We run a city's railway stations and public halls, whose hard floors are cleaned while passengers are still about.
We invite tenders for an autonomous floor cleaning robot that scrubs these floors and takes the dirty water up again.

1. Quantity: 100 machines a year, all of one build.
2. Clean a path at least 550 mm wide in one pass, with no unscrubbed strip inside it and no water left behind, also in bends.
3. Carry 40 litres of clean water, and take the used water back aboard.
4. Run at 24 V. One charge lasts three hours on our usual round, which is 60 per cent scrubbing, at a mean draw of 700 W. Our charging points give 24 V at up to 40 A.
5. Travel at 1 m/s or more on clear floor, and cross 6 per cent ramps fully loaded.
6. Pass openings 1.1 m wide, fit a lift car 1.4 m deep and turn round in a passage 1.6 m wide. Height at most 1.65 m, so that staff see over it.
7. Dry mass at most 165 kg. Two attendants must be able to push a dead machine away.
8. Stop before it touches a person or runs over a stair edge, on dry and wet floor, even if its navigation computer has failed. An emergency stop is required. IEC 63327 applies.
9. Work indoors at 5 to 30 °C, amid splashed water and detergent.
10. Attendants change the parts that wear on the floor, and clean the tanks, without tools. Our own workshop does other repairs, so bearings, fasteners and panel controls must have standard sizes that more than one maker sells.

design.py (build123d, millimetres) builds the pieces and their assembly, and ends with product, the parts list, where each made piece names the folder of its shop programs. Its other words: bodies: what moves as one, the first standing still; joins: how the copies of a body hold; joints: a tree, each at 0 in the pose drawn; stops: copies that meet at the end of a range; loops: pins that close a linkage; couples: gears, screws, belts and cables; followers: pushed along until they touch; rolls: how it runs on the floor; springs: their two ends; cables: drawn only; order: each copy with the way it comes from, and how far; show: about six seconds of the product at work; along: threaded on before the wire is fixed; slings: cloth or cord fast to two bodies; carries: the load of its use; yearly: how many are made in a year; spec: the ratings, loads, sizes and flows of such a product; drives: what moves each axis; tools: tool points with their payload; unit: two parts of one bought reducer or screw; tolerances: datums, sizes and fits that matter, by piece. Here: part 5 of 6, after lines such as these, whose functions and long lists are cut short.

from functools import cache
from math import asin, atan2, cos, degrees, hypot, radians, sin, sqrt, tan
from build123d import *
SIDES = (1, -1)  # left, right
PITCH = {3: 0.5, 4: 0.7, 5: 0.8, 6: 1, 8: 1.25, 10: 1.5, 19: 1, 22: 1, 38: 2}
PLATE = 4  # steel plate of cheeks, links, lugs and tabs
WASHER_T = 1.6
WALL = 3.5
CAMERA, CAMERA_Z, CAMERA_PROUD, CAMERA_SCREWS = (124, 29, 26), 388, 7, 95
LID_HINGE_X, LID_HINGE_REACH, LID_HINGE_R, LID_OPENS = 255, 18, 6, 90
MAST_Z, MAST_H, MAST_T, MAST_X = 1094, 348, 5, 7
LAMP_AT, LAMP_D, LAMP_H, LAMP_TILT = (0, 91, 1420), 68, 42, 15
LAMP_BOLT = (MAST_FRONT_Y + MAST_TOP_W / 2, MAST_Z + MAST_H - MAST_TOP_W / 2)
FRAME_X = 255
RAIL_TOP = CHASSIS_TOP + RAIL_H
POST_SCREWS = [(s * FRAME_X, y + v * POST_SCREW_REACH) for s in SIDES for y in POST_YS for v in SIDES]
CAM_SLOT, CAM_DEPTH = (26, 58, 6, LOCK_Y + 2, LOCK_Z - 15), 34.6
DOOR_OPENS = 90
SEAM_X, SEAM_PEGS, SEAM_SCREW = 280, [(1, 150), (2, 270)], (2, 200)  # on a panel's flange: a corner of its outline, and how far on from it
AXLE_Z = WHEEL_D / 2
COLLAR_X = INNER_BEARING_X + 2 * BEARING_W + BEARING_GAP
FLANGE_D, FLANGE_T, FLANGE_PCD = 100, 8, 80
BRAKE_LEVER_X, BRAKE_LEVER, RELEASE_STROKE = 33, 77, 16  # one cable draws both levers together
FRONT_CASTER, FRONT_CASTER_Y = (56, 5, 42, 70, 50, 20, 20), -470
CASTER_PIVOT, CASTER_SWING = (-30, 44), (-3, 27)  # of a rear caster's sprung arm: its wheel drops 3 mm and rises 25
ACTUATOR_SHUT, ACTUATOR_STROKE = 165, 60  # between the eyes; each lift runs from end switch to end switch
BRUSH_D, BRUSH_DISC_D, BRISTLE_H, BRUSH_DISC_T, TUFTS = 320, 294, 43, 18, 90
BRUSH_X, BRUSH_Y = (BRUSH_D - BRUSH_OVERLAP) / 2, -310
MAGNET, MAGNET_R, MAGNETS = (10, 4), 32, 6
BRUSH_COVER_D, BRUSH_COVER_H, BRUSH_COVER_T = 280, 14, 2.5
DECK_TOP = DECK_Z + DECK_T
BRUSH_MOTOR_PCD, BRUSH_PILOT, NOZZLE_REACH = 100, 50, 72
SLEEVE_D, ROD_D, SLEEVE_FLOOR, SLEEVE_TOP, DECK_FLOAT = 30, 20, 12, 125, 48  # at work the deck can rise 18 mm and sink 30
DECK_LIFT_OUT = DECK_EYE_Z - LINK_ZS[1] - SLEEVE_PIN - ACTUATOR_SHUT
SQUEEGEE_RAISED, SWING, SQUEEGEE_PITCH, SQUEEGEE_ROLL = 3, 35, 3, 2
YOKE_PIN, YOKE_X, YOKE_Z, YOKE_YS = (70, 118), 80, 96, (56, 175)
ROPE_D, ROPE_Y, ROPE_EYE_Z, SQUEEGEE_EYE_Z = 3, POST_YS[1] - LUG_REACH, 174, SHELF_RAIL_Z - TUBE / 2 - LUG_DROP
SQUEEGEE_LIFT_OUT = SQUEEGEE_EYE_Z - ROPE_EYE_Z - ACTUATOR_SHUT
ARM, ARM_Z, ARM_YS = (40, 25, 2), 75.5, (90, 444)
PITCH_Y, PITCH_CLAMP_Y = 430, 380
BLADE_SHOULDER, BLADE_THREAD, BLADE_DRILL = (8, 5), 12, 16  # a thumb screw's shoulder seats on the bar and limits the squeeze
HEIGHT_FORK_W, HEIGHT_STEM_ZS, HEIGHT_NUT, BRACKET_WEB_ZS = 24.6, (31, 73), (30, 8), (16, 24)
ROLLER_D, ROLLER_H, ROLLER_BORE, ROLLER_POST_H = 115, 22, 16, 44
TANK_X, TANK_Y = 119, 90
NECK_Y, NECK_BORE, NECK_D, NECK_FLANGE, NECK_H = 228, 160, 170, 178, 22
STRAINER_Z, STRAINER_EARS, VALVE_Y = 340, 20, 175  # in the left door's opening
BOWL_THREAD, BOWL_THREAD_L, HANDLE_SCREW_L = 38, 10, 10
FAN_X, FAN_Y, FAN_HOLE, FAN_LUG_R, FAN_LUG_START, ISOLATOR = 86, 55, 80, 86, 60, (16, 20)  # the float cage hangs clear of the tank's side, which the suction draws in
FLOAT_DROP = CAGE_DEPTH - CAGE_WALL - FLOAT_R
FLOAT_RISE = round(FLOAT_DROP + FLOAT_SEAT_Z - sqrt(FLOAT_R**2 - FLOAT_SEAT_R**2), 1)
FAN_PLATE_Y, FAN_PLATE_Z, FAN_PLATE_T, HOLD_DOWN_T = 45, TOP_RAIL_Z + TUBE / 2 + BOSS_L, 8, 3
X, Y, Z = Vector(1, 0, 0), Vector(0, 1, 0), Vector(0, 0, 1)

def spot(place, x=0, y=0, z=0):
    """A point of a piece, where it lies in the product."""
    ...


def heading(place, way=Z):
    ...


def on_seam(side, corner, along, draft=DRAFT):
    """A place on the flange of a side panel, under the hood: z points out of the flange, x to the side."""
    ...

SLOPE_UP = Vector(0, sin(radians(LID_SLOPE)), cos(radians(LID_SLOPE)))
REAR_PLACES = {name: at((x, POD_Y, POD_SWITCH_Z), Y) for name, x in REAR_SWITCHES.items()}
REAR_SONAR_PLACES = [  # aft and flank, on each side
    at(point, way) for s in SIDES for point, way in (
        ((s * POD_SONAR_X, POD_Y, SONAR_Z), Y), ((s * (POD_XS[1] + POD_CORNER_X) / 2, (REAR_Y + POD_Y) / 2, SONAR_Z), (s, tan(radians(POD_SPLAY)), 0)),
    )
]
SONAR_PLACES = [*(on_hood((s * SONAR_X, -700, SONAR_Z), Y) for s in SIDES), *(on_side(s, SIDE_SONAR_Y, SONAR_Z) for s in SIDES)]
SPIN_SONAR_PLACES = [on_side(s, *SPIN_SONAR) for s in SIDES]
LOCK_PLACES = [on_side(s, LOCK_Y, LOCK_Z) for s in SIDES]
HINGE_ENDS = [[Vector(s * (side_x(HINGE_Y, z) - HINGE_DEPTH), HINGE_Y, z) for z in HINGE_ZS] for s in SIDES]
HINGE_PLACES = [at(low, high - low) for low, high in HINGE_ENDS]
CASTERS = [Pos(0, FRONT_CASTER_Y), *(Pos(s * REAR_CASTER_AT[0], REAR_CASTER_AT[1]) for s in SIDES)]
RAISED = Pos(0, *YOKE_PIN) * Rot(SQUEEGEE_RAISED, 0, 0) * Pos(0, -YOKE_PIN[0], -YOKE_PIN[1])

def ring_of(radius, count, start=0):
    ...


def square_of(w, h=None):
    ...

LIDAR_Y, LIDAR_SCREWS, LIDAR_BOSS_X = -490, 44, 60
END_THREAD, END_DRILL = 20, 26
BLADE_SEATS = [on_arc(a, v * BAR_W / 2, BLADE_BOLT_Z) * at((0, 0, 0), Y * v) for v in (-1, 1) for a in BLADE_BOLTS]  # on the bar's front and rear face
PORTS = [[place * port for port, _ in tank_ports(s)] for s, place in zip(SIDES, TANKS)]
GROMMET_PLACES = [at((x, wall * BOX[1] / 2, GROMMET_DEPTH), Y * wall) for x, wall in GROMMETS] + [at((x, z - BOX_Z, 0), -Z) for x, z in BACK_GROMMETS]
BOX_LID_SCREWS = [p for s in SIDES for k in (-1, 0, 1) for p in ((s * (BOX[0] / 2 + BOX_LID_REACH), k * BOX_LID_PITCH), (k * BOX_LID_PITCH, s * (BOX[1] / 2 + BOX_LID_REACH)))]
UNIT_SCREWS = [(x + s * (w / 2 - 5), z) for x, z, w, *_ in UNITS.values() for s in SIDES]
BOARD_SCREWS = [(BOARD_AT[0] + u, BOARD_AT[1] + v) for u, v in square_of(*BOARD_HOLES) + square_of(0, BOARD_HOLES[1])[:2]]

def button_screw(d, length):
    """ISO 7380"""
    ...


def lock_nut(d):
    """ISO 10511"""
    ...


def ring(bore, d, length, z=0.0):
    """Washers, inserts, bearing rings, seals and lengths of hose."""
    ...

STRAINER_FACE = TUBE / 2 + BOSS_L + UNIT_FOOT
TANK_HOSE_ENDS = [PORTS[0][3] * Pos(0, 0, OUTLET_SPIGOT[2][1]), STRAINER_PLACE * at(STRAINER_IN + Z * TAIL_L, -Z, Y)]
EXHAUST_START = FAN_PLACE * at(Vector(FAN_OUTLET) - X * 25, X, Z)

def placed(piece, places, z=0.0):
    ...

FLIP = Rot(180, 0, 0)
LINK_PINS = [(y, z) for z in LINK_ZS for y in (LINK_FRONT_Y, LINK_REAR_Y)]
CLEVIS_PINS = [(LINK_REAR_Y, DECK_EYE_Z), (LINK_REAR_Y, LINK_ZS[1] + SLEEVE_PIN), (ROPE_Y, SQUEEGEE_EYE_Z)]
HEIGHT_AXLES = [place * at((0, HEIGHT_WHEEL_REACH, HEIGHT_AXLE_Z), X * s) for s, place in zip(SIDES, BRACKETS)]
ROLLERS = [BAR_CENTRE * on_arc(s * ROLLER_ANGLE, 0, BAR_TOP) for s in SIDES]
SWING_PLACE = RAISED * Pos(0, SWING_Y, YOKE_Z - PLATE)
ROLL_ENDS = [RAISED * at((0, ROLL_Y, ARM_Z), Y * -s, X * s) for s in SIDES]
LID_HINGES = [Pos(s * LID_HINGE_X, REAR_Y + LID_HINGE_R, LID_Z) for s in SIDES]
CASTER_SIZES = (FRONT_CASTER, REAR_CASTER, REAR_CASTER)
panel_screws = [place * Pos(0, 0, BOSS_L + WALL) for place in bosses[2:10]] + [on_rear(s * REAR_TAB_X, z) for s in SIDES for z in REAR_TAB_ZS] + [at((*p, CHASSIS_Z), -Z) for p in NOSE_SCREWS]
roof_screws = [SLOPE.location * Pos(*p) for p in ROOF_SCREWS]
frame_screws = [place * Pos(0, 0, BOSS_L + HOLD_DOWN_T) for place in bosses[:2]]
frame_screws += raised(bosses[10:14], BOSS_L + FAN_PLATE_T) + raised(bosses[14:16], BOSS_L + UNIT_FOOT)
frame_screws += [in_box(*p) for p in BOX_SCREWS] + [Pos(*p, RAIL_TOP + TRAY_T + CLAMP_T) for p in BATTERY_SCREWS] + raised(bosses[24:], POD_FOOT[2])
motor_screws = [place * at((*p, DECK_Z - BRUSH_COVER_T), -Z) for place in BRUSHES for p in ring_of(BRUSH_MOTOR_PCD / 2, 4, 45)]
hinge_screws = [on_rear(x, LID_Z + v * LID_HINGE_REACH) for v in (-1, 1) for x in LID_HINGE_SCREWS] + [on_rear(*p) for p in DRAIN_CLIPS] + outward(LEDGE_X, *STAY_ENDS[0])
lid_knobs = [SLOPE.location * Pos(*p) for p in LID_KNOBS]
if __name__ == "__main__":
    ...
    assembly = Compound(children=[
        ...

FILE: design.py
        *placed(lock_nut(6), [place * FLIP for place in LOCK_PLACES], CAM_DEPTH + 2),  # Cam nut
        *placed(button_screw(5, 16), hinge_screws, 3),  # Hinge screw
        *placed(lock_nut(5), [place * FLIP for place in hinge_screws + lid_knobs], WALL),  # Hinge nut
        # Screws with washers
        *placed(ring(6.4, 12, WASHER_T), panel_screws + roof_screws),  # Cover washer
        *placed(button_screw(6, 16), panel_screws, WASHER_T),  # Cover screw
        *placed(button_screw(6, 20), roof_screws, WASHER_T),  # Roof screw
        *placed(ring(6.4, 12, WASHER_T), frame_screws + [Pos(*p, RAIL_TOP + PLATE) for p in POST_SCREWS]),  # Frame washer
        *placed(button_screw(6, 16), frame_screws, WASHER_T),  # Frame screw
        *placed(ring(6.2, 8, BRUSH_COVER_T), motor_screws, -BRUSH_COVER_T),  # Motor sleeve
        *placed(ring(6.4, 12, WASHER_T), motor_screws),  # Motor washer
        *placed(button_screw(6, 20), motor_screws, WASHER_T),  # Motor screw
    ])


# ======================================================================== Product
def n(name, *numbers):
    return [f"{name}-{k}" for k in numbers or (1,)]


def run(name, first, last):
    return n(name, *range(first, last + 1))


def one(*names, k=1):
    return [f"{name}-{k}" for name in names]


def xyz(vector):
    return [round(v, 4) for v in Vector(vector)]


def made(material, finish, *names):
    return {name: {"folder": name.lower().replace(" ", "_"), "material": material, "finish": finish} for name in names}


def bought(name, finish, grams, material=None, *threads, **more):
    return {"bought": name, "finish": finish, "grams": grams, **({"material": material} if material else {}), **({"threads": list(threads)} if threads else {}), **more}


def thread(d, start, end, male=False):
    return {"male": male, "d": d, "pitch": PITCH[d], "from": xyz(start), "to": xyz(end)}


def a2(name):
    return {"bought": name, "material": "stainless steel 304", "finish": "stainless steel"}


def locked(name):
    return a2(f"{name} with thread lock")


def patched(name):
    """Where a screw passes through ABS, which a liquid lock would crack."""
    return a2(f"{name} with nylon locking patch")


def joined(how, host, guests):
    hosts = [host] * len(guests) if isinstance(host, str) else [h for h in host for _ in range(len(guests) // len(host))]
    return [[guest, h, how] for guest, h in zip(guests, hosts)]


def hinge(name, on, moves, point, axis, **more):
    return {"name": name, "type": "hinge", "on": on, "moves": moves, "at": xyz(point), "axis": xyz(axis), **more}


def slide(name, on, moves, point, axis, **more):
    return {**hinge(name, on, moves, point, axis, **more), "type": "slide"}


def put(copies, way=None, travel=40):
    return {"put": copies, **({"from": xyz(way), "travel": travel} if way is not None else {})}


def put_by(copies, *path):
    return {"put": copies, "path": [xyz(move) for move in path]}


def group(name, *steps):
    return {"group": name, "steps": list(steps)}


def screwed(kind, first, last, way):
    """Washers, then their screws."""
    return [put(run(f"{kind} washer", first, last), way, 15), put(run(f"{kind} screw", first, last), way, 25)]


WHITE, BLACK, FRAME_PAINT, INOX = "#f4f4f2 plastic", "#161618 plastic", "black paint", "stainless steel"
HANDS = (("left", 1, 1), ("right", -1, 2))  # name, side, number of its copies
SEAM_BLOCKS = [f"{hand} {level} seam block" for hand in ("Left", "Right") for level in ("lower", "upper")]
TRACTION = "BLDC gear motor 24 V 250 W 3400 rpm, planetary gearbox 25:1 with keyed hollow output, spring-applied brake 2 N m with release lever, encoder 1024 lines, IP65"
BRUSH_MOTOR = "DC brush-deck gear motor 24 V 300 W, flat gearbox 15:1, 200 rpm, with lip seal and suppression capacitors"
ACTUATOR = f"self-locking lead screw linear actuator 24 V 750 N 12 mm/s, {ACTUATOR_STROKE} mm stroke from {ACTUATOR_SHUT} between the eyes, Hall encoder and end switches, IP66"
DRIVE_WHEEL = "drive wheel 170 x 50, polyurethane on cast iron, keyed bore 20"
DISC_BRUSH = f"disc brush {BRUSH_D} mm with hexagon drive and steel catch ring"
SMALL_CASTER, SPRUNG_CASTER = "swivel caster 50 x 20, 60 kg", "spring-loaded swivel caster 63 x 25, 60 kg, 210 N as it stands, 6 N/mm, 28 mm travel between its own stops"
LOCK, LID_HINGE = "quarter-turn cam lock M19 with key slot", "torque hinge 2 N m with a stop at 90 degrees"
CAMERA_UNIT, SONAR_UNIT, LIDAR_UNIT = "stereo depth camera, USB 3, 5 V 3 W", "ultrasonic range sensor 5 V 0.1 W", "2D lidar 12 V 4 W, Ethernet, with two switching outputs for its protective field and inputs that select the field"
STOP_UNIT, LAMP_UNIT = "emergency stop button 22 mm, twist release", "red LED arc warning lamp 24 V 5 W"
LEVEL_UNIT = "push-in float level switch with sealing grommet"
KNOB, VALVE, CAP = "star knob M8 x 80, stainless stud", "shut-off ball valve with bowl strainer, 10 mm hose tails", "lift-off tank cap 160 mm with handle and EPDM foam seal"
RELEASE_UNIT = "twist-lock pull handle 22 mm for a Bowden cable, 16 mm stroke, with a contact 24 V 2 A"
ISOLATOR_UNIT, CHARGE_UNIT = "battery isolator switch 32 V 200 A with removable handle", "charge socket 32 V 40 A with pilot and interlock contacts and a cap, IP65"
HOOD_CONNECTOR, LID_CONNECTOR = "latching modular connector with 28 contacts, USB 3 and coaxial inserts", "latching modular connector with 12 contacts and a USB 3 insert, IP65"
HEIGHT_CASTER = "rigid caster 50 x 20 with M8 x 42 stem, stainless"

PIECES = {
    **made("mild steel S235", FRAME_PAINT, "Chassis plate", "Chassis rail", "Chassis beam", "Drive cheek", "Drive gusset", "Nose cheek", "Caster seat", "Yoke lug", "Post foot", "Post", "Side rail"),
    **made("mild steel S235", FRAME_PAINT, "Cross tube", "Hoop post", "Actuator lug", "Weld boss", "Tab boss", "Rear tab", "Roof tab", "Tank shelf", "Battery tray", "Battery clamp", "Actuator guide", "Mast plate"),
    **made("mild steel S235", FRAME_PAINT, "Seam tab", "Shelf packer", "Power plate"),
    **made("mild steel S235", "white paint", "Mast"),
    **made("stainless steel 304", INOX, "Deck plate", "Deck tower", "Deck link", "Link tie", "Deck spring", "Yoke", "Swing post", "Swing hub", "Squeegee arm", "Pitch lug"),
    **made("stainless steel 304", INOX, "Squeegee carrier", "Hose stub", "Front strap", "Rear strap", "Stop pin", "Rocker web", "Rocker plate", "Roll lug"),
    **made("stainless steel 303", INOX, "Wheel shaft", "Inner spacer", "Link pin", "Clevis pin", "Yoke pin"),
    **made("aluminium 6061-T6", "aluminium", "Bearing housing", "Outer spacer", "Brush hub"),
    **made("aluminium 6063-T6", FRAME_PAINT, "Squeegee bar"),
    **made("aluminium 5052-H32", "aluminium", "Fan plate", "Lidar plate", "Electronics box", "Box cover"),
    **made("acetal (POM)", BLACK, "Spring sleeve", "Sleeve spacer", "Roller post"),
    **made("rubber NR", "#b07a2a rubber", "Rear blade"),
    **made("rubber NR", "#3a2812 rubber", "Front blade", "End lip"),
    **made("rubber EPDM", "black rubber", "Battery mat", "Cable grip"),
    **made("foam", "black rubber", "Tank pad", "Battery pad", "Fan gasket", "Box gasket"),
    **made("HDPE", "#cfe0ea plastic", "Clean tank", "Outlet spigot", "Tank neck", "Drain spigot", "Inlet spigot", "Float seat"),
    **made("HDPE", "#8c9298 plastic", "Recovery tank"),
    **made("ABS", "#f4f4f2 paint", "Hood", "Left panel", "Right panel", "Rear panel", "Lid"),
    **made("ABS", "#4e5456 paint", "Left door", "Right door"),
    **made("ABS", BLACK, "Brush cover"),
    **made("PC", "#15161c plastic", "Visor"),
    **made("PA12", BLACK, "Wheel bracket", "Sonar bezel", "Camera holder", "Left hinge post", "Right hinge post", "Left hinge leaf", "Right hinge leaf", "Left stay block", "Right stay block"),
    **made("PA12", BLACK, "Far sensor holder", "Left switch housing", "Right switch housing"),
    **made("PA12", WHITE, "Left nose block", "Right nose block", "Mast foot", *SEAM_BLOCKS),
    **made("resin", "#4a4aff plastic", "Eye lens"),
    **made("FR4", "green", "Control board", "Eye board"),
    "Post screw": locked("ISO4762 M6x55"), "Drive screw": locked("ISO4762 M8x25"), "End screw": locked("ISO7380 M8x20"), "Small screw": locked("ISO7380 M5x10"),
    "Plate screw": locked("ISO7380 M6x10"), "Frame screw": locked("ISO7380 M6x16"), "Unit screw": locked("ISO7380 M4x8"), "Board screw": locked("ISO4762 M3x8"),
    "Lamp screw": locked("ISO7380 M6x16"), "Cover screw": patched("ISO7380 M6x16"), "Roof screw": patched("ISO7380 M6x20"), "Motor screw": patched("ISO7380 M6x20"),
    "Mast screw": patched("ISO7380 M5x16"), "Insert screw": patched("ISO7380 M5x12"), "Seam screw": patched("ISO7380 M5x10"), "Eye screw": a2("TAPPING 2.9x9.5"),
    "Pitch bolt": a2("ISO4762 M8x60"), "Pitch nut": a2("ISO10511 M8"), "Fan screw": a2("ISO7380 M4x40"), "Fan nut": a2("ISO10511 M4"),
    "Sensor screw": a2("TAPPING 2.9x9.5"), "Hinge screw": a2("ISO7380 M5x16"), "Hinge nut": a2("ISO10511 M5"),
    "Cam nut": a2("ISO10511 M6"), "Hinge pin": a2("ISO2338 3x30"), "Pin clip": a2("DIN6799 8"),
    "Motor sleeve": bought("spacer sleeve 6.2 x 8 x 2.5", INOX, 0.4, "stainless steel 304"),
    "Gasket sleeve": bought("spacer sleeve 5.3 x 8 x 2", INOX, 0.4, "stainless steel 304"),
    "Blade bolt": bought("knurled thumb screw M6 x 10 with shoulder 8 x 5 and nylon locking patch", INOX, 17, "stainless steel 304", thread(6, (0, 0, 0), Z * (2 - BLADE_THREAD), True)),
    "Height wheel nut": bought("flat knurled nut M8, 30 x 8", INOX, 35, "stainless steel 303", thread(8, (0, 0, 0), Z * HEIGHT_NUT[1])),
    "Cover washer": a2("ISO7089 M6"), "Frame washer": a2("ISO7089 M6"), "Motor washer": a2("ISO7089 M6"),
    "Bearing inner ring": {"bought": "BEARING 6204"}, "Bearing outer ring": {"bought": "BEARING 6204"}, "Magnet": {"bought": "MAGNET 10x4"},
    "Nose insert": {"bought": "INSERT M6x12"}, "Insert": {"bought": "INSERT M5x10"}, "Socket insert": {"bought": "INSERT M10x10"},
    "Clinch nut": {"bought": "CLINCH M4"}, "Standoff": {"bought": "STANDOFF M3x10"},
    "End washer": bought("large washer ISO 7094 M8, 28 x 3", INOX, 13, "stainless steel 304"),
    "Shaft circlip": bought("circlip DIN 471 20 x 1.2", "blackened steel", 2, "spring steel"),
    "Bore circlip": bought("circlip DIN 472 47 x 1.75", "blackened steel", 7, "spring steel"),
    "Lip seal": bought("radial shaft seal 25 x 47 x 7", "black rubber", 15, "rubber NBR"),
    "Key": bought("parallel key DIN 6885 A 6 x 6 x 22", INOX, 6, "stainless steel 304"),
    "Pivot bush": bought("flanged polymer plain bearing 10 x 12 x 5", "#55585a plastic", 1, "acetal (POM)"),
    "Swing bush": bought("flanged polymer plain bearing 20 x 23 x 11.5", "#55585a plastic", 2, "acetal (POM)"),
    "Wheel centre": bought(DRIVE_WHEEL, "#77726a paint", 1500, "cast iron"),
    "Tyre": bought(DRIVE_WHEEL, "#d8732c plastic", 400, "TPU"),
    "Drive gearbox": bought(TRACTION, "aluminium", 1100, None, *(thread(8, (*p, 0), (*p, -15)) for p in ring_of(FLANGE_PCD / 2, 4, 45))),
    "Gearbox output": bought(TRACTION, "steel", 700),
    "Drive motor": bought(TRACTION, FRAME_PAINT, 1200),
    "Drive rotor": bought(TRACTION, "steel", 550),
    "Drive brake": bought(TRACTION, "zinc steel", 450),
    "Drive encoder": bought(TRACTION, BLACK, 50),
    "Brake lever": bought(TRACTION, "zinc steel", 40),
    "Release guide": bought(RELEASE_UNIT, "chrome", 60, None, thread(22, (0, 0, 0), (0, 0, -24), True)), "Release handle": bought(RELEASE_UNIT, "#e8c020 plastic", 40),
    "Front caster plate": bought(SMALL_CASTER, "zinc steel", 80), "Front caster fork": bought(SMALL_CASTER, "zinc steel", 90), "Front caster wheel": bought(SMALL_CASTER, "#3a3530 plastic", 45, "TPU"),
    "Rear caster plate": bought(SPRUNG_CASTER, "zinc steel", 180), "Rear caster fork": bought(SPRUNG_CASTER, "zinc steel", 230), "Rear caster wheel": bought(SPRUNG_CASTER, "#3a3530 plastic", 140, "TPU"),
    "Rear caster arm": bought(SPRUNG_CASTER, "zinc steel", 120), "Rear caster spring": bought(SPRUNG_CASTER, "zinc steel", 60, "spring steel"),
    "Brush motor": bought(BRUSH_MOTOR, FRAME_PAINT, 5200, None, *(thread(6, (*p, 0), (*p, 15)) for p in ring_of(BRUSH_MOTOR_PCD / 2, 4, 45))),
    "Brush motor shaft": bought(BRUSH_MOTOR, INOX, 700, None, thread(8, (0, 0, 1), (0, 0, 1 + END_THREAD))),
    "Brush disc": bought(DISC_BRUSH, "#56585a plastic", 780, "PP"),
    "Catch ring": bought(DISC_BRUSH, "zinc steel", 28, "galvanised steel DX51D"),
    "Bristles": bought(DISC_BRUSH, "#d92a18 plastic", 480, "PP bristles"),
    "Water nozzle": bought("hose-tail nozzle M6 for 6 mm hose", INOX, 6, "stainless steel 304", thread(6, (0, 0, 0), (0, 0, -12), True)),
    "Water tee": bought("hose-tail tee 10 to 2 x 6 mm on a foot", BLACK, 20, "acetal (POM)"),
    "Lift actuator": bought(ACTUATOR, "aluminium", 850), "Actuator rod": bought(ACTUATOR, INOX, 150),
    "Swing buffer": bought("rubber buffer sleeve 14 x 20 x 30", "black rubber", 6, "rubber NR"),
    "Height wheel": bought(HEIGHT_CASTER, "#55585a plastic", 40, "PA6"),
    "Height wheel fork": bought(HEIGHT_CASTER, INOX, 54, "stainless steel 304", thread(8, *(Z * z for z in HEIGHT_STEM_ZS), True)),
    "End roller": bought("bumper roller 115 x 22, bore 16", BLACK, 150, "PA6"),
    "Knob": bought(KNOB, BLACK, 55, None, thread(8, (0, 0, 0), (0, 0, -80), True)), "Knob cap": bought(KNOB, "#c9cacd plastic", 3),
    "Battery": bought("LiFePO4 battery 25.6 V 100 Ah, 150 A peak, with BMS protection, thermistor and CAN", "#25303c plastic", 21000),
    "Main fuse": bought("fuse 150 A 32 V in its sealed holder", BLACK, 90),
    "Terminal boot": bought("insulating boot for an M8 stud and a 25 mm2 lead", "#c0281e rubber", 8, "rubber EPDM"),
    "Tank cap": bought(CAP, "#2a62b8 plastic", 160, "PP"), "Cap seal": bought(CAP, "black rubber", 3, "foam"),
    "Debris basket": bought("debris basket 148 x 85, 6.4 mm holes", INOX, 320, "stainless steel 304"),
    "Float screen": bought("snap-on float shut-off cage 90 x 132", "#e8e8e0 plastic", 80, "PP"),
    "Inlet riser": bought("moulded hose elbow 38 mm", "#3a3c40 rubber", 75, "rubber EPDM"),
    "Float ball": bought("hollow float ball 60 mm", "#e8e8e0 plastic", 16, "PP"),
    "Drain hose": bought("drain hose 38 mm with cuff and cap", "#3a3c40 rubber", 260, "rubber EPDM"),
    "Drain clamp": bought("worm-drive hose clamp 32-50", INOX, 20, "stainless steel 304"),
    "Air clamp": bought("worm-drive hose clamp 32-50", INOX, 20, "stainless steel 304"),
    "Water clamp": bought("worm-drive hose clamp 10-16", INOX, 4, "stainless steel 304"),
    "Hose clip": bought("pipe clip 44 mm", BLACK, 8, "PP"),
    **{name: bought(f"water hose 10 x 14, {length} long", "#9fc4d8 rubber", round(0.09 * length), "rubber EPDM") for name, length in (("Tank hose", 220), ("Strainer hose", 280), ("Pump hose", 57))},
    "Level switch": bought(LEVEL_UNIT, "#e8e8e0 plastic", 20, "PP"), "Level grommet": bought(LEVEL_UNIT, "black rubber", 4, "rubber EPDM"),
    "Fan mount": bought("rubber isolator 16 x 20, M5", "black rubber", 12, "rubber NR", thread(5, (0, 0, 0), (0, 0, -FAN_PLATE_T), True), thread(5, (0, 0, ISOLATOR[1]), (0, 0, ISOLATOR[1] - 8))),
    "Suction fan": bought("two-stage bypass suction fan 24 V 450 W 13 kPa with suppression capacitors", FRAME_PAINT, 2300),
    "Exhaust hose": bought("sound-damping air hose 38 mm, 875 long", "#3a3c40 rubber", 330, "rubber EPDM"),
    "Strainer valve": bought(VALVE, "#55585a plastic", 180, "PP", thread(BOWL_THREAD, X * STRAINER_FACE, X * (STRAINER_FACE - BOWL_THREAD_L - 3))),
    "Strainer bowl": bought(VALVE, "clear", 40, "PP", thread(BOWL_THREAD, (0, 0, 0), Z * -BOWL_THREAD_L, True)), "Valve plug": bought(VALVE, "#2a62b8 plastic", 15, "acetal (POM)"),
    "Pump": bought("diaphragm water pump 24 V 20 W 2 L/min with suppression capacitors", BLACK, 600),
    "Solenoid valve": bought("solenoid valve 24 V 6 W, normally closed", "#55585a plastic", 180),
    "Edge trim": bought("self-adhesive edge trim for 6 mm plate, 440 long", "black rubber", 28, "rubber EPDM"),
    "Rope thimble": bought("round thimble for 3 mm rope, bore 10", INOX, 7, "stainless steel 304"),
    "Rope fairlead": bought("flanged fairlead bush 9 x 22 x 28", BLACK, 14, "acetal (POM)"),
    "Rope stop": bought("rope stopper 26 mm with a recess for the knot", BLACK, 4, "PA6"),
    "Grommet": bought("membrane cable grommet for a 36 mm hole", "black rubber", 4, "rubber EPDM"),
    "Computer": bought("fanless computer 12 V 25 W with CAN, Ethernet, USB 3 and locating radio", "dark grey paint", 950),
    "Traction driver": bought("dual BLDC motor driver 24 V 2 x 30 A with CAN, brake and encoder outputs, two-channel safe stop and pre-charge inputs", "#2a62b8 paint", 450),
    "Brush driver": bought("DC motor driver 24 V 30 A with CAN, current sensing, enable and pre-charge inputs", "#2a62b8 paint", 120),
    "Contactor": bought("sealed main contactor 24 V 150 A with mirror contact and coil suppressor", BLACK, 400),
    "Safety relay": bought("configurable two-channel safety relay 24 V 6 W with 32 inputs, speed and contactor monitoring, one latching and one self-resetting zone", "#e8c020 plastic", 420),
    "Fuse block": bought("sealed fuse block 32 V 150 A, two banks and negative bus", BLACK, 380),
    "Fan relay": bought("relay 24 V 40 A", BLACK, 45),
    "Charge relay": bought("sealed relay 24 V 70 A", BLACK, 50),
    "Hood socket": bought(HOOD_CONNECTOR, "#55585a plastic", 70), "Hood plug": bought(HOOD_CONNECTOR, "#55585a plastic", 70),
    "Lid socket": bought(LID_CONNECTOR, "#55585a plastic", 60), "Lid plug": bought(LID_CONNECTOR, "#55585a plastic", 60),
    "Cooling fan": bought("brushless axial fan 60 x 25, 12 V 2 W 40 m3/h, with finger guards, IP55", BLACK, 70),
    "Fan filter": bought("filter grille with mat for a 60 mm fan, IP54", BLACK, 12, "PA6"),
    "Far floor sensor": bought("infrared laser distance sensor 24 V 1 W, class 1, 4 m, 10 ms, with two switching outputs", BLACK, 25),
    "Rear sonar": bought("wide-angle ultrasonic sensor 24 V 0.5 W, 1.5 m, with taught background and switching output, M22, IP67", BLACK, 25, None, thread(22, (0, 0, 0), (0, 0, -24), True)),
    "Floor sensor": bought("infrared floor sensor 24 V 0.5 W with switching output, M22, IP67", BLACK, 30, None, thread(22, (0, 0, 0), (0, 0, -24), True)),
    "Converter": bought("DC converter 24 V to 12 V 5 A", "aluminium", 90),
    "Inertial unit": bought("inertial measuring unit 5 V 0.3 W, USB", "#d8732c paint", 35),
    "Lidar": bought(LIDAR_UNIT, "#1f5fc4 paint", 150, None, *(thread(3, (*p, 0), (*p, 7)) for p in square_of(LIDAR_SCREWS))), "Lidar window": bought(LIDAR_UNIT, "#101830 plastic", 40),
    "Visor seal": bought("H-section glazing rubber 16 mm", "#0c0c0d rubber", 230, "rubber EPDM"),
    "Depth camera": bought(CAMERA_UNIT, "aluminium", 100, None, *(thread(4, (s * CAMERA_SCREWS / 2, 0, 0), (s * CAMERA_SCREWS / 2, 0, 8)) for s in SIDES)), "Camera window": bought(CAMERA_UNIT, BLACK, 10),

    "Sonar": bought(SONAR_UNIT, BLACK, 7), "Sonar can": bought(SONAR_UNIT, "aluminium", 1),
    "Stop button collar": bought(STOP_UNIT, BLACK, 25, None, thread(22, (0, 0, 0), (0, 0, -24), True)), "Stop button": bought(STOP_UNIT, "#ee3a28 plastic", 15),
    "Stop contacts": bought("switch contact block, two normally closed contacts 24 V 4 A", "#e8c020 plastic", 30, None, thread(22, (0, 0, 0), (0, 0, 22))),
    "Warning lamp": bought(LAMP_UNIT, FRAME_PAINT, 170, "aluminium A380", thread(6, *(Vector(s * MAST_X, *LAMP_BOLT) - Vector(LAMP_AT) for s in SIDES))), "Lamp lens": bought(LAMP_UNIT, "#ff7a66 plastic", 20, "glass"),
    "Antenna": bought("bulkhead whip antenna M10", BLACK, 25, None, thread(10, (0, 0, 0), (0, 0, -9), True)),
    "Lamp plug": bought("keyed two-pole bulkhead socket M10 with its plug", BLACK, 15, None, thread(10, (0, 0, 0), (0, 0, -9), True)),
    **{
        name: bought(what, finish, grams, None, thread(22, (0, 0, 0), (0, 0, -24), True))
        for name, what, finish, grams in (
            ("Charge socket", CHARGE_UNIT, BLACK, 50),
            ("Key switch", "key switch 22 mm 24 V 2 A", "chrome", 60), ("Reset button", "push button 22 mm 24 V 2 A", "#2a62b8 plastic", 25),
        )
    },
    "Main switch": bought(ISOLATOR_UNIT, BLACK, 200, None, thread(22, (0, 0, 0), (0, 0, 14), True), thread(5, (0, 0, 14), (0, 0, 0))),
    "Main switch handle": bought(ISOLATOR_UNIT, "#c0281e plastic", 15, None, thread(5, (0, 0, 14), (0, 0, 14 - HANDLE_SCREW_L), True)),
    "Charge cap": bought(CHARGE_UNIT, "black rubber", 7, "rubber EPDM"),
    "Panel nut": bought("ring nut M22 x 1", BLACK, 3, "PA6", thread(22, (0, 0, 0), (0, 0, 6))),
    "Touch screen": bought("7 inch touch screen 12 V 5 W with adhesive gasket", BLACK, 380),
    "Lid knob": bought("pull knob with M5 stud", "chrome", 12, None, thread(5, (0, 0, 0), (0, 0, -12), True)),
    "Lid hinge base": bought(LID_HINGE, INOX, 40), "Lid hinge leaf": bought(LID_HINGE, INOX, 35),
    "Door buffer": bought("self-adhesive rubber buffer 18 x 27", "black rubber", 4, "rubber EPDM"),
    "Door stay": bought("polyester cord 3 mm with two eyelets, 355 long", "#55585a plastic", 6, "polyester cord", flexible=True),
    "Lock body": bought(LOCK, "chrome", 35, "zinc", thread(19, (0, 0, 0), (0, 0, -24), True)),
    "Lock barrel": bought(LOCK, "chrome", 35, "zinc", thread(6, (0, 0, -CAM_DEPTH - 1.8), (0, 0, -CAM_DEPTH - 11), True)),
    "Lock nut": bought("ring nut M19 x 1", "zinc steel", 6, None, thread(19, (0, 0, 0), (0, 0, 4))),
    "Lock cam": bought("straight lock cam 33 mm", "zinc steel", 9),
}

BODIES = {
    "frame": [],
    "lower links": n("Deck link", 1, 2) + n("Link tie", 1) + run("Pivot bush", 1, 4),
    "upper links": n("Deck link", 3, 4) + n("Link tie", 2) + run("Pivot bush", 5, 8),
    "deck": [
        *one("Deck plate", "Deck tower", "Water tee"), "Small screw-5", *run("Plate screw", 9, 12), *n("Link pin", 2, 4), *n("Pin clip", 3, 4, 7, 8),
        *(copy for name in ("Brush cover", "Brush motor", "Water nozzle", "Sleeve spacer") for copy in n(name, 1, 2)), *run("Motor sleeve", 1, 8), *run("Motor washer", 1, 8), *run("Motor screw", 1, 8),
    ],
    "deck actuator": n("Lift actuator", 1),
    "deck rod": ["Actuator rod-1", "Clevis pin-2", *n("Pin clip", 11, 12)],
    "deck sleeve": one("Spring sleeve", "Deck spring"),
    "squeegee rod": ["Actuator rod-2", "Clevis pin-4", *n("Pin clip", 19, 20), *n("Rope thimble", 1, 2)],
    "yoke": [*one("Yoke", "Swing post"), *n("Stop pin", 1, 2), *n("Swing buffer", 1, 2), *n("Pivot bush", 9, 10), *one("End washer", "End screw", k=5)],
    "squeegee arm": [*one("Squeegee arm", "Swing hub"), *n("Swing bush", 1, 2), *n("Pitch bolt", 1, 2), *n("Pitch nut", 1, 2), *one("Rope fairlead", "Rope stop")],
    "rocker": [*one("Rocker web", "Rocker plate"), *n("Pitch lug", 1, 2), *n("Pivot bush", 11, 12)],
    "squeegee": [
        *one("Squeegee carrier", "Hose stub", "Squeegee bar", "Front blade", "Rear blade", "Front strap", "Rear strap"), *run("Blade bolt", 1, len(BLADE_SEATS)), *run("Height wheel nut", 1, 4), *run("Knob", 1, 4), *run("Knob cap", 1, 4),
        "Link pin-5", *n("Pin clip", 17, 18), *(copy for name in ("Roll lug", "End lip", "Wheel bracket", "Height wheel fork", "Roller post") for copy in n(name, 1, 2)),
    ],
    "front caster": n("Front caster fork"), "front caster wheel": n("Front caster wheel"),
    "lid": [
        *one("Lid", "Touch screen", "Key switch", "Reset button"), *n("Panel nut", 3, 4), *n("Lid knob", 1, 2), *n("Lid hinge leaf", 1, 2), *run("Hinge screw", 5, 8), *n("Hinge nut", 5, 6, 7, 8, 13, 14),
        *n("Cooling fan", 1, 2), *run("Fan screw", 1, 8), *run("Fan nut", 1, 8),
    ],
    "valve": n("Valve plug"), "float": n("Float ball"), "release handle": n("Release handle"),
}
JOINTS = [
    hinge("upper links", "frame", "upper links", (0, *LINK_PINS[2]), X),
    hinge("lower links", "frame", "lower links", (0, *LINK_PINS[0]), X),
    hinge("deck pivot", "upper links", "deck", (0, *LINK_PINS[3]), X),
    hinge("deck actuator pivot", "frame", "deck actuator", (0, *CLEVIS_PINS[0]), X),
    slide("deck lift", "deck actuator", "deck rod", (0, *CLEVIS_PINS[1]), -Z, range=[-DECK_LIFT_OUT, ACTUATOR_STROKE - DECK_LIFT_OUT]),
    slide("deck float", "deck rod", "deck sleeve", (0, *CLEVIS_PINS[1]), Z, range=[0, DECK_FLOAT], after={"deck lift": ACTUATOR_STROKE - DECK_LIFT_OUT}),
    slide("squeegee lift", "frame", "squeegee rod", (0, ROPE_Y, ROPE_EYE_Z), Z, range=[SQUEEGEE_LIFT_OUT - ACTUATOR_STROKE, SQUEEGEE_LIFT_OUT]),
    hinge("yoke", "frame", "yoke", (0, *YOKE_PIN), X),
    # The floor's drag trails the squeegee on its slack rope; lifting, the rope draws it to the middle
    hinge("squeegee swing", "yoke", "squeegee arm", SWING_PLACE.position, heading(RAISED), range=[-SWING, SWING], holds_by="load"),
    hinge("squeegee pitch", "squeegee arm", "rocker", spot(RAISED, 0, PITCH_Y, ARM_Z), X, range=[-SQUEEGEE_PITCH, SQUEEGEE_PITCH], holds_by=["Pitch lug-1", "Pitch bolt-2"]),
    hinge("squeegee roll", "rocker", "squeegee", ROLL_ENDS[0].position, heading(RAISED, Y), range=[-SQUEEGEE_ROLL, SQUEEGEE_ROLL], holds_by="load"),
    hinge("lid", "frame", "lid", LID_HINGES[0].position, -X, range=[0, LID_OPENS], holds_by=one("Lid hinge base", "Lid hinge leaf")),
    hinge("shut-off valve", "frame", "valve", (FRAME_X, VALVE_Y, STRAINER_Z), X, range=[0, 90], holds_by=one("Strainer valve", "Valve plug")),
    slide("float", "frame", "float", spot(PORTS[1][4], z=-FLOAT_DROP), Z, range=[0, FLOAT_RISE], holds_by="load"),
    slide("brake release", "frame", "release handle", REAR_PLACES["release"].position, Y, range=[0, RELEASE_STROKE], holds_by=one("Release guide", "Release handle")),
]
for name, place, size in zip(("front caster", "left caster", "right caster"), CASTERS, CASTER_SIZES):
    carrier = name if size is FRONT_CASTER else f"{name} arm"
    JOINTS += [hinge(f"{name} swivel", "frame", name, spot(place, z=size[3] - 12), Z)]
    JOINTS += [hinge(carrier, name, carrier, spot(place, 0, *CASTER_PIVOT), X, range=CASTER_SWING, holds_by="load")] * (carrier != name)  # it drops only where the floor falls away
    JOINTS += [hinge(f"{name} wheel", carrier, f"{name} wheel", spot(place, 0, size[6], size[4] / 2), X)]
for hand, side, k in HANDS:
    pair, Hand = (2 * k - 1, 2 * k), hand.title()
    BODIES |= {
        f"{hand} wheel": [*one("Wheel shaft", "Wheel centre", "Tyre", "Inner spacer", "Shaft circlip", "End washer", "End screw", "Gearbox output", k=k), *n("Bearing inner ring", *pair), *n("Key", *pair)],
        f"{hand} rotor": n("Drive rotor", k), f"{hand} brake lever": n("Brake lever", k),
        f"{hand} caster": n("Rear caster fork", k) + n("Rear caster spring", *pair), f"{hand} caster arm": n("Rear caster arm", k), f"{hand} caster wheel": n("Rear caster wheel", k),
        f"{hand} brush": [*one("Brush motor shaft", "Brush hub", "Brush disc", "Catch ring", "Bristles", k=k), *n("Key", k + 4), *one("End washer", "End screw", k=k + 2), *run("Magnet", MAGNETS * (k - 1) + 1, MAGNETS * k)],
        f"{hand} height wheel": n("Height wheel", k), f"{hand} roller": n("End roller", k),
        f"{hand} door": [*one(f"{Hand} door", f"{Hand} hinge leaf", f"{Hand} stay block"), *one("Lock body", "Lock nut", k=k), *n("Insert", k + 9), *n("Insert screw", k + 4)],
        f"{hand} lock": one("Lock barrel", "Lock cam", "Cam nut", k=k),
    }
    JOINTS += [
        hinge(f"{hand} wheel", "frame", f"{hand} wheel", (side * COLLAR_X, 0, AXLE_Z), X),
        hinge(f"{hand} rotor", "frame", f"{hand} rotor", (side * 100, 0, AXLE_Z), X),
        hinge(f"{hand} brake lever", "frame", f"{hand} brake lever", (side * BRAKE_LEVER_X, 0, AXLE_Z), Y * -side, range=[0, degrees(RELEASE_STROKE / 2 / BRAKE_LEVER)]),
        hinge(f"{hand} brush", "deck", f"{hand} brush", (side * BRUSH_X, BRUSH_Y, DECK_TOP), Z * -side),
        hinge(f"{hand} height wheel", "squeegee", f"{hand} height wheel", HEIGHT_AXLES[k - 1].position, heading(HEIGHT_AXLES[k - 1])),
        hinge(f"{hand} roller", "squeegee", f"{hand} roller", spot(ROLLERS[k - 1], z=ROLLER_POST_H), heading(RAISED)),
        hinge(f"{hand} door", "frame", f"{hand} door", HINGE_ENDS[k - 1][0], heading(HINGE_PLACES[k - 1]) * side, range=[0, DOOR_OPENS], after={f"{hand} lock": 90}, holds_by="hand"),
        hinge(f"{hand} lock", f"{hand} door", f"{hand} lock", LOCK_PLACES[k - 1].position, heading(LOCK_PLACES[k - 1]) * -side, range=[0, 90], holds_by=one("Lock body", "Lock barrel", k=k)),
    ]

JOINS = [
    # MIG welds of the chassis and the upper frame
    *joined("weld", "Chassis plate-1", [copy for name in ("Chassis rail", "Chassis beam", "Drive cheek", "Nose cheek", "Yoke lug") for copy in n(name, 1, 2)]),
    *(join for host in ("Chassis plate-1", n("Drive cheek", 1, 2)) for join in joined("weld", host, run("Drive gusset", 1, 4))),
    *(join for beam in n("Chassis beam", 1, 2) for join in joined("weld", beam, n("Chassis rail", 1, 2))),
    *joined("weld", "Caster seat-1", n("Nose cheek", 1, 2)), *joined("weld", "Chassis beam-1", n("Weld boss", 1, 2) + n("Nose cheek", 1, 2)),
    *joined("weld", run("Post", 1, 4), run("Post foot", 1, 4)), *joined("weld", run("Post", 1, 4), n("Side rail", 1, 2, 1, 2, 3, 4, 3, 4)),
    *joined("weld", n("Side rail", 1, 3), n("Cross tube", 1, 1)), *joined("weld", n("Post", 2, 4), n("Cross tube", 2, 2)), *joined("weld", n("Post", 1, 3), n("Cross tube", 3, 4, 3, 4)),
    *joined("weld", n("Side rail", 2, 4), n("Hoop post", 1, 2)), *joined("weld", "Cross tube-5", n("Hoop post", 1, 2) + n("Roof tab", 1, 2)),
    *joined("weld", n("Cross tube", 3, 2), run("Actuator lug", 1, 4)), *joined("weld", n("Post", 2, 4), run("Rear tab", 1, 4)), *joined("weld", "Tank shelf-1", ["Shelf packer-1", "Cross tube-2"]),
    ["Shelf packer-1", "Cross tube-1", "weld"], ["Power plate-1", "Side rail-3", "weld"], *joined("weld", n("Side rail", 2, 4), n("Seam tab", 1, 2)),
    *joined("weld", "Side rail-1", n("Weld boss", 15, 16)), *joined("weld", n("Hoop post", 1, 2), run("Tab boss", 7, 10)), *joined("weld", "Chassis beam-2", run("Weld boss", 25, 28)),
    *joined("weld", run("Post", 1, 4), run("Weld boss", 3, 10)), *joined("weld", n("Side rail", 2, 4), run("Weld boss", 11, 14)), *joined("weld", n("Cross tube", 3, 4, 3, 4), run("Weld boss", 17, 20)),
    *joined("weld", "Battery tray-1", n("Chassis rail", 1, 2) + run("Weld boss", 21, 24)), *joined("weld", run("Rear tab", 1, 4) + n("Roof tab", 1, 2), run("Tab boss", 1, 6)),
    # TIG welds of the stainless pieces
    *joined("weld", n("Link tie", 1, 2), run("Deck link", 1, 4)), ["Swing post-1", "Yoke-1", "weld"], ["Swing hub-1", "Squeegee arm-1", "weld"],
    *joined("weld", "Squeegee carrier-1", [*n("Roll lug", 1, 2), "Hose stub-1"]), *joined("weld", "Yoke-1", n("Stop pin", 1, 2)),
    *joined("weld", one("Rocker web", "Rocker plate"), n("Pitch lug", 1, 2, 1, 2)),
    # Spin welds on the tanks
    *joined("weld", "Clean tank-1", one("Tank neck", "Drain spigot", "Outlet spigot")), *joined("weld", "Recovery tank-1", [*one("Tank neck", "Drain spigot", k=2), *one("Inlet spigot", "Float seat")]),
    # Bearings, bushes and clips
    *joined("press", n("Bearing housing", 1, 2), run("Bearing outer ring", 1, 4)), *joined("press", n("Wheel shaft", 1, 2), run("Bearing inner ring", 1, 4)),
    *joined("press", n("Bearing housing", 1, 2), n("Lip seal", 1, 2)), *joined("snap", n("Bearing housing", 1, 2), n("Bore circlip", 1, 2)), *joined("snap", n("Wheel shaft", 1, 2), n("Shaft circlip", 1, 2)),
    *joined("press", n("Deck link", 1, 2, 1, 2, 3, 4, 3, 4), run("Pivot bush", 1, 8)), *joined("press", "Yoke-1", n("Pivot bush", 9, 10)), *joined("press", "Swing hub-1", n("Swing bush", 1, 2)),
    *joined("snap", run("Link pin", 1, 4) + run("Clevis pin", 1, 3) + ["Yoke pin-1", "Link pin-5", "Clevis pin-4"], run("Pin clip", 1, 20)), *joined("press", one("Rocker web", "Rocker plate"), n("Pivot bush", 11, 12)),
    ["Rope fairlead-1", "Squeegee arm-1", "press"], *joined("press", one("Main fuse", "Main switch"), run("Terminal boot", 1, 4)),
    # Magnets, set in epoxy, hold the brushes on their hubs
    *joined("glue", n("Brush hub", 1, 2), run("Magnet", 1, 2 * MAGNETS)), *joined("magnet", n("Catch ring", 1, 2), run("Magnet", 1, 2 * MAGNETS)),
    # Contact adhesive under rubber and foam
    *joined("glue", n("Stop pin", 1, 2), n("Swing buffer", 1, 2)), *joined("glue", "Squeegee bar-1", n("End lip", 1, 2)), ["Edge trim-1", "Chassis plate-1", "glue"],
    *joined("glue", n("Battery clamp", 1, 2), n("Battery pad", 1, 2)), *joined("glue", "Battery tray-1", one("Cable grip", "Battery mat")),
    *joined("glue", "Fan plate-1", run("Tank pad", 1, 4)), ["Box gasket-1", "Box cover-1", "glue"], ["Fan gasket-1", "Suction fan-1", "glue"],
    *joined("glue", one("Left panel", "Right panel"), n("Door buffer", 1, 2)), ["Touch screen-1", "Lid-1", "glue"],
    # Tank fittings and hoses
    *joined("snap", one("Clean tank", "Recovery tank"), n("Level grommet", 1, 2)), ["Debris basket-1", "Tank neck-2", "rests"], ["Float screen-1", "Float seat-1", "snap"],
    *joined("rests", n("Tank neck", 1, 2), n("Cap seal", 1, 2)),
    *joined("press", one("Inlet spigot", "Suction fan"), one("Inlet riser", "Exhaust hose")), *joined("clamp", one("Inlet riser", "Exhaust hose"), n("Air clamp", 1, 2)),
    *joined("press", n("Drain spigot", 1, 2), n("Drain hose", 1, 2)), *joined("clamp", n("Drain hose", 1, 2), n("Drain clamp", 1, 2)),
    ["Tank hose-1", "Strainer valve-1", "press"], *joined("press", "Pump-1", one("Strainer hose", "Pump hose")), *joined("clamp", one("Tank hose", "Strainer hose", "Pump hose"), run("Water clamp", 1, 6)),
    # Self-clinching nuts and standoffs; the box's folded corners are closed with sealant
    *joined("press", "Electronics box-1", run("Clinch nut", 1, len(BOX_LID_SCREWS + UNIT_SCREWS)) + run("Standoff", 1, len(BOARD_SCREWS))), *joined("snap", "Electronics box-1", run("Grommet", 1, len(GROMMET_PLACES))),
    # Elastic structural adhesive on the covers
    *joined("glue", "Hood-1", [*one("Left nose block", "Right nose block", "Camera holder", *SEAM_BLOCKS), *n("Sonar bezel", 1, 2)]), *joined("glue", one("Left panel", "Right panel"), n("Sonar bezel", 3, 4)),
    *joined("glue", run("Sonar bezel", 1, 4), run("Sonar can", 1, 8)), *joined("glue", "Visor-1", n("Eye lens", 1, 2) + n("Far sensor holder")), *joined("glue", "Visor seal-1", one("Hood", "Visor")),
    *joined("glue", one("Left door", "Right door"), one("Left hinge leaf", "Left stay block", "Right hinge leaf", "Right stay block")),
    *joined("glue", one("Left hinge post", "Right hinge post"), run("Hinge pin", 1, 4)),
    # The knurled inserts are melted into the prints
    *joined("press", one("Left nose block", "Right nose block"), n("Nose insert", 1, 2)), *joined("press", "Mast foot-1", run("Insert", 1, 5) + n("Socket insert", 1, 2)),
    *joined("press", one("Left hinge post", "Right hinge post"), run("Insert", 6, 9)), *joined("press", one("Left stay block", "Right stay block"), n("Insert", 10, 11)),
]


def drive_steps(hand, side, k):
    out, inner, outer = X * side, 2 * k - 1, 2 * k
    bearing = lambda number: put(one("Bearing inner ring", "Bearing outer ring", k=number), -out, 100)
    return [
        put_by(one("Drive gearbox", "Gearbox output", "Drive motor", "Drive rotor", "Drive brake", "Brake lever", "Drive encoder", k=k), out * -6, -Z * 130),
        group(
            f"{hand} axle", put(n("Wheel shaft", k)), bearing(outer), put(n("Inner spacer", k), -out, 90), put(n("Outer spacer", k), -out, 90), bearing(inner), put(n("Shaft circlip", k), -out, 60),
            put(n("Bearing housing", k), -out, 110), put(n("Bore circlip", k), out, 70), put(n("Lip seal", k), out, 70), put(n("Key", inner, outer), Y, 15),
        ),
        put([f"@{hand} axle"], out, 120), put(run("Drive screw", 4 * k - 3, 4 * k), out, 60),
        put(one("Wheel centre", "Tyre", k=k), out, 60), put(n("End washer", k), out), put(n("End screw", k), out),
        put(one("Rear caster plate", "Rear caster fork", "Rear caster arm", "Rear caster wheel", k=k) + n("Rear caster spring", inner, outer), -Z),
        *(put_by(n("Plate screw", 4 * k - 2 - s, 4 * k - 1 - s), Z * -15, X * s * 40, Z * -130) for s in SIDES),
    ]


def pinned(pin, k, first_clip, travel):
    return [put(n(pin, k), X, travel), put(n("Pin clip", first_clip, first_clip + 1), -Y, 12)]


def sonar_steps(k):
    out = heading(SONAR_PLACES[k - 1])
    return [put(n("Sonar bezel", k), out, 20), put(n("Sonar", k) + n("Sonar can", 2 * k - 1, 2 * k), -out, 20)]


def side_steps(hand, side, k):
    out, lock, up, Hand = X * side, heading(LOCK_PLACES[k - 1]), heading(HINGE_PLACES[k - 1]), hand.title()
    pair, spin = (2 * k + 4, 2 * k + 5), heading(SPIN_SONAR_PLACES[k - 1])
    return [
        group(f"{hand} side", put(n(f"{Hand} panel")), *sonar_steps(k + 2), put(n("Rear sonar", k + 4), spin, 25), put(n("Panel nut", k + 13), -spin, 25), put(one("Door buffer", "Door stay", k=k), out), put(n("Hinge screw", k + 10), out, 20), put(n("Hinge nut", k + 10), -out, 20)),
        put([f"@{hand} side"], out, 90), *screwed("Cover", 4 * k - 3, 4 * k, out), put(n("Seam screw", k), heading(on_seam(side, *SEAM_SCREW)), 15),
        group(
            f"{hand} door", put(n(f"{Hand} door")), put(one(f"{Hand} hinge leaf", f"{Hand} stay block"), -out), put(one("Lock body", "Lock barrel", k=k), lock, 60), put(n("Lock nut", k), -lock, 50),
            put(n(f"{Hand} hinge post"), -out), put(n("Insert", *pair, k + 9), -out), put(n("Hinge pin", 2 * k - 1), -up, 32), put(n("Hinge pin", 2 * k), up, 32),
        ),
        # The stay's screw, the cam and its nut go on with the door open
        put([f"@{hand} door"], out, 80), put_by(n("Insert screw", 2 * k - 1, 2 * k, k + 4), out * -100, Y * 300), *(put_by(n(name, k), lock * -15, Y * -300) for name in ("Lock cam", "Cam nut")),
    ]


def squeegee_end_steps(hand, side, k):
    rear, up = heading(RAISED, Y), heading(RAISED)
    return [
        group(f"{hand} bracket", put(n("Wheel bracket", k)), put(n("Height wheel nut", 2 * k - 1, 2 * k), rear), put(one("Height wheel fork", "Height wheel", k=k), -up, 90)),
        put([f"@{hand} bracket"], up, 80), put(one("Knob", "Knob cap", k=k), up, 90),
        put(n("Roller post", k), up), put(n("End roller", k), up), put(one("Knob", "Knob cap", k=k + 2), up, 90),
    ]


def housing_steps(hand, side, k, *switches):
    """The leads are long enough to be put on with the housing held behind its place."""
    sonars = [put(n(name, first + j), heading(REAR_SONAR_PLACES[j]) * way, 25) for j in (2 * k - 1, 2 * k - 2) for name, first, way in (("Rear sonar", 1, 1), ("Panel nut", 10, -1))]
    return [group(f"{hand} housing", put(n(f"{hand.title()} switch housing")), *sonars, *switches), put([f"@{hand} housing"], Y), *screwed("Frame", 2 * k + 15, 2 * k + 16, Y)]


RAISED_UP, RAISED_REAR = heading(RAISED), heading(RAISED, Y)
ORDER = [
    # Chassis weldment
    put(n("Chassis plate")), put(n("Chassis beam", 1, 2), Z), put(n("Chassis rail", 1, 2), Z, 60), put(n("Drive cheek", 1, 2) + n("Yoke lug", 1, 2), -Z),
    put(run("Drive gusset", 1, 4), -Z), put(n("Nose cheek", 1, 2), -Z, 60), put(n("Caster seat"), -Z), put(n("Weld boss", 1, 2), Z), put(run("Weld boss", 25, 28), Y),
    group("battery tray", put(n("Battery tray")), put(run("Weld boss", 21, 24), -Z)), put(["@battery tray"], Z),
    # Wheels
    *(step for hand in HANDS for step in drive_steps(*hand)),
    put(one("Front caster plate", "Front caster fork", "Front caster wheel"), -Z), put(run("Small screw", 1, 4), -Z, 15),
    # Brush deck
    group(
        "deck", put(n("Deck plate")), put(n("Deck tower"), Z), put(run("Plate screw", 9, 12), Z, 15), put(n("Water nozzle", 1, 2) + n("Water tee"), Z), put(n("Small screw", 5), Z),
        group("lower links", put(n("Link tie", 1)), put(n("Deck link", 1), X), put(n("Deck link", 2), -X), put(n("Pivot bush", 1, 3), -X, 10), put(n("Pivot bush", 2, 4), X, 10)),
        put(["@lower links"], -Y, 150), *pinned("Link pin", 2, 3, 105),
        group("upper links", put(n("Link tie", 2)), put(n("Deck link", 3), X), put(n("Deck link", 4), -X), put(n("Pivot bush", 5, 7), -X, 10), put(n("Pivot bush", 6, 8), X, 10)),
        put(["@upper links"], Z), put(n("Sleeve spacer", 1, 2), Z), put(n("Spring sleeve"), Z), *pinned("Link pin", 4, 7, 105), put(n("Deck spring"), Z, 100),
        *(put(one("Brush motor", "Brush motor shaft", k=k), Z, 60) for k in (1, 2)), put(n("Brush cover", 1, 2), -Z, 50), put(run("Motor sleeve", 1, 8), -Z, 15), *screwed("Motor", 1, 8, -Z), put(n("Key", 5, 6), X, 10),
        *(step for k in (1, 2) for step in (group(f"hub {k}", put(n("Brush hub", k)), put(run("Magnet", MAGNETS * (k - 1) + 1, MAGNETS * k), -Z, 25)), put([f"@hub {k}"], -Z))),
        put(n("End washer", 3, 4), -Z), put(n("End screw", 3, 4), -Z),
    ),
    put_by(["@deck"], Y * 38, -Z * 260), *pinned("Link pin", 1, 1, 105), *pinned("Link pin", 3, 5, 105),
    # Squeegee yoke and arm
    group(
        "yoke", put(n("Yoke")), put(n("Swing post") + n("Stop pin", 1, 2), -RAISED_UP), put(n("Pivot bush", 9), X), put(n("Pivot bush", 10), -X), put(n("Swing buffer", 1, 2), -RAISED_UP),
        group("arm", put(n("Squeegee arm")), put(n("Swing hub"), RAISED_UP), put(n("Swing bush", 1) + n("Rope fairlead"), -RAISED_UP), put(n("Swing bush", 2), RAISED_UP)),
        put(["@arm"], -RAISED_UP, 50), put(n("End washer", 5), -RAISED_UP), put(n("End screw", 5), -RAISED_UP),
    ),
    put(["@yoke"], -Z, 60), *pinned("Yoke pin", 1, 15, 178),
    # Plumbing, actuators and lidar
    put_by(n("Edge trim"), Y * -12, Z * 200), put(one("Battery mat", "Cable grip"), Z),
    group(
        "plumbing", put(n("Pump")), put(n("Pump hose"), -X, 20), put(n("Water clamp", 5, 6), -X, 60), put(n("Solenoid valve"), -X, 20),
        group("strainer hose", put(n("Strainer hose")), put(n("Water clamp", 3), -X, 15), put(n("Water clamp", 4), X, 15)), put(["@strainer hose"], X, 20),
    ),
    put(["@plumbing"], Z), put(one("Main fuse", "Actuator guide"), Z), put(run("Small screw", 6, 11), Z, 15), put(n("Plate screw", 13, 14), Z, 15), put(n("Terminal boot", 1, 2), Z, 20),
    put(run("Floor sensor", 1, 4), -Z, 30), put(run("Panel nut", 6, 9), Z, 45),
    put(one("Lift actuator", "Actuator rod", k=2), Z, 70), put(one("Lift actuator", "Actuator rod"), Z, 50), *pinned("Clevis pin", 2, 11, 40),
    # The rope's two bights go up through the fairlead and round the thimbles, which slide on the pin: it comes off again without cutting
    put_by(n("Clevis pin", 4), Y * -45, X * 60, Z * 200), put(n("Rope stop"), -RAISED_UP),
    *(put_by(n("Rope thimble", k), Y * side * 10, X * 60, Z * 200) for _, side, k in HANDS), put_by(n("Pin clip", 19, 20), X * 60, Z * 200),
    group("lidar", put(n("Lidar plate")), put(one("Lidar", "Lidar window"), Z), put(run("Board screw", 7, 10), -Z)), put(["@lidar"], Z), *screwed("Frame", 1, 2, Z),
    # Upper frame weldment
    group(
        "upper frame", put(n("Cross tube", 3)), put(n("Post", 1), X), put(n("Post", 3), -X), put(n("Cross tube", 4), Y), put(run("Side rail", 1, 4), Y), put(n("Post", 2, 4), Y), put(n("Cross tube", 1, 2), -Z),
        put(run("Post foot", 1, 4), -Z), put(n("Hoop post", 1, 2), Z), put(n("Cross tube", 5), Z), put(run("Actuator lug", 1, 4), -Z), put(run("Rear tab", 1, 4) + n("Roof tab", 1, 2), Y),
        put(n("Weld boss", 3, 4, 5, 6, 15, 16) + n("Seam tab", 1) + n("Tab boss", 9, 10), X), put(run("Weld boss", 7, 10) + n("Seam tab", 2) + n("Tab boss", 7, 8), -X),
        put(run("Weld boss", 11, 14) + one("Shelf packer", "Power plate"), Z), put(run("Weld boss", 17, 20), -Y),
        put(run("Tab boss", 1, 4), -Y, 15), put(n("Tab boss", 5, 6), -SLOPE_UP, 15), put_by(n("Tank shelf"), Z * 10, Y * 500),
    ),
    put(["@upper frame"], Z, 300), *(put_by(run(name, first + 4 * k - 4, first + 4 * k - 1), Z * 110, X * side * 60) for _, side, k in HANDS for name, first in (("Frame washer", 21), ("Post screw", 1))),
    *pinned("Clevis pin", 1, 9, 40), *pinned("Clevis pin", 3, 13, 40),
    # The battery slides in from the side, as it does at its rare change, once the hood, the left side panel and a clamp are off
    put(n("Battery"), X, 520),
    *(step for _, side, k in HANDS for step in (group(f"clamp {k}", put(n("Battery clamp", k)), put(n("Battery pad", k), -Z, 10)), put_by([f"@clamp {k}"], Z * 3, X * side * 90))),
    *(put_by(n(name, 11 + 2 * k, 12 + 2 * k), Z * 25, X * side * 90) for _, side, k in HANDS for name in ("Frame washer", "Frame screw")),
    # Strainer, fuses and contactors
    put(one("Strainer valve", "Strainer bowl", "Valve plug"), X, 60), *screwed("Frame", 7, 8, X),
    put(one("Fuse block", "Charge relay") + n("Contactor", 1, 2), -X), put(run("Unit screw", 31, 38), -X, 60),
    # Side panels and doors
    *(step for hand in HANDS for step in side_steps(*hand)),
    # Tanks and fan; the tank hose is pushed on and clamped from the open rear
    group("clean tank", put(n("Clean tank")), put(n("Tank neck", 1), Z), put(n("Drain spigot", 1), Y), put(n("Outlet spigot"), heading(PORTS[0][3])), put(n("Level grommet", 1), -Y, 20), put(n("Level switch", 1), -Y, 80)),
    put_by(["@clean tank"], Z * 65, Y * 560),
    group("tank hose", put(n("Tank hose")), *(put(n("Water clamp", k), -heading(end), 15) for k, end in enumerate(TANK_HOSE_ENDS, 1))), put_by(["@tank hose"], Z * -50, X * -25, Y * 200),
    group(
        "recovery tank", put(n("Recovery tank")), put(["Tank neck-2", "Float seat-1"], Z), put(["Drain spigot-2", "Inlet spigot-1"], Y, 50), put(n("Level grommet", 2), -Y, 20), put(n("Level switch", 2), -Y, 80),
        group("float cage", put(n("Float screen")), put(n("Float ball"), Z, 140)), put_by(["@float cage"], Z * -20, (FAN_X - TANK_X, NECK_Y - FAN_Y - 25, 0), Z * 200),
        group("riser", put(n("Inlet riser")), put(n("Air clamp", 1), Y, 20)), put_by(["@riser"], Y * -50, Z * 180), put(n("Debris basket"), Z, 120),
    ),
    put_by(["@recovery tank"], Z * 40, Y * 560),
    group("fan plate", put(n("Fan plate")), put(run("Tank pad", 1, 4), -Z), put(run("Fan mount", 1, 3), Z)), put(["@fan plate"], Z), *screwed("Frame", 3, 6, Z),
    group("fan", put(n("Suction fan")), put(n("Fan gasket"), -Z)), put(["@fan"], Z), put(run("Small screw", 12, 14), Z, 15),
    group("exhaust", put(n("Exhaust hose")), put(n("Air clamp", 2), -heading(EXHAUST_START), 20)), put_by(["@exhaust"], heading(EXHAUST_START) * 30, Y * 210),
    *(put(one("Tank cap", "Cap seal", k=k), Z, 30) for k in (1, 2)),
    put(n("Hood socket"), -X), put(n("Plate screw", 15, 16), -X), put(n("Lid socket"), X), put(n("Plate screw", 17, 18), X),
    # Switch housings, wired from the open rear
    *housing_steps(*HANDS[0], put(one("Release guide", "Release handle"), Y, 60), put(n("Panel nut", 5), -Y, 60)),
    *housing_steps(
        *HANDS[1], put(n("Charge socket"), Y), put(n("Main switch") + n("Panel nut", 2), -Y, 90), put(one("Panel nut", "Charge cap"), Y), put(n("Main switch handle"), Y), put(n("Terminal boot", 3, 4), -Y),
    ),
    # Electronics
    group(
        "electronics", put(n("Electronics box")), put(run("Standoff", 1, 6), Y, 15), put(run("Clinch nut", 1, 28) + n("Grommet", 10, 11), Y, 10), put(run("Grommet", 1, 6), -Z, 15), put(run("Grommet", 7, 9), Z, 15),
        *(put(copies, X * side) for _, side, k in HANDS for copies in (n("Cooling fan", k + 2), n("Fan filter", k), run("Fan screw", 4 * k + 5, 4 * k + 8))),
        *(put(run("Fan nut", 4 * k + 5, 4 * k + 8), X * -side, 15) for _, side, k in HANDS),
        put([*one("Control board", "Computer", "Traction driver", "Safety relay", "Fan relay", "Converter", "Inertial unit"), *n("Brush driver", 1, 2)], -Y, 80),
        put(run("Unit screw", 1, 16) + run("Board screw", 1, 6), -Y, 80),
    ),
    put(["@electronics"], -Y), *screwed("Frame", 9, 12, -Y),
    group("box cover", put(n("Box cover")), put(n("Box gasket"), Y), put(run("Gasket sleeve", 1, 12), Y, 10)), put(["@box cover"], -Y), put(run("Unit screw", 17, 28), -Y, 15),
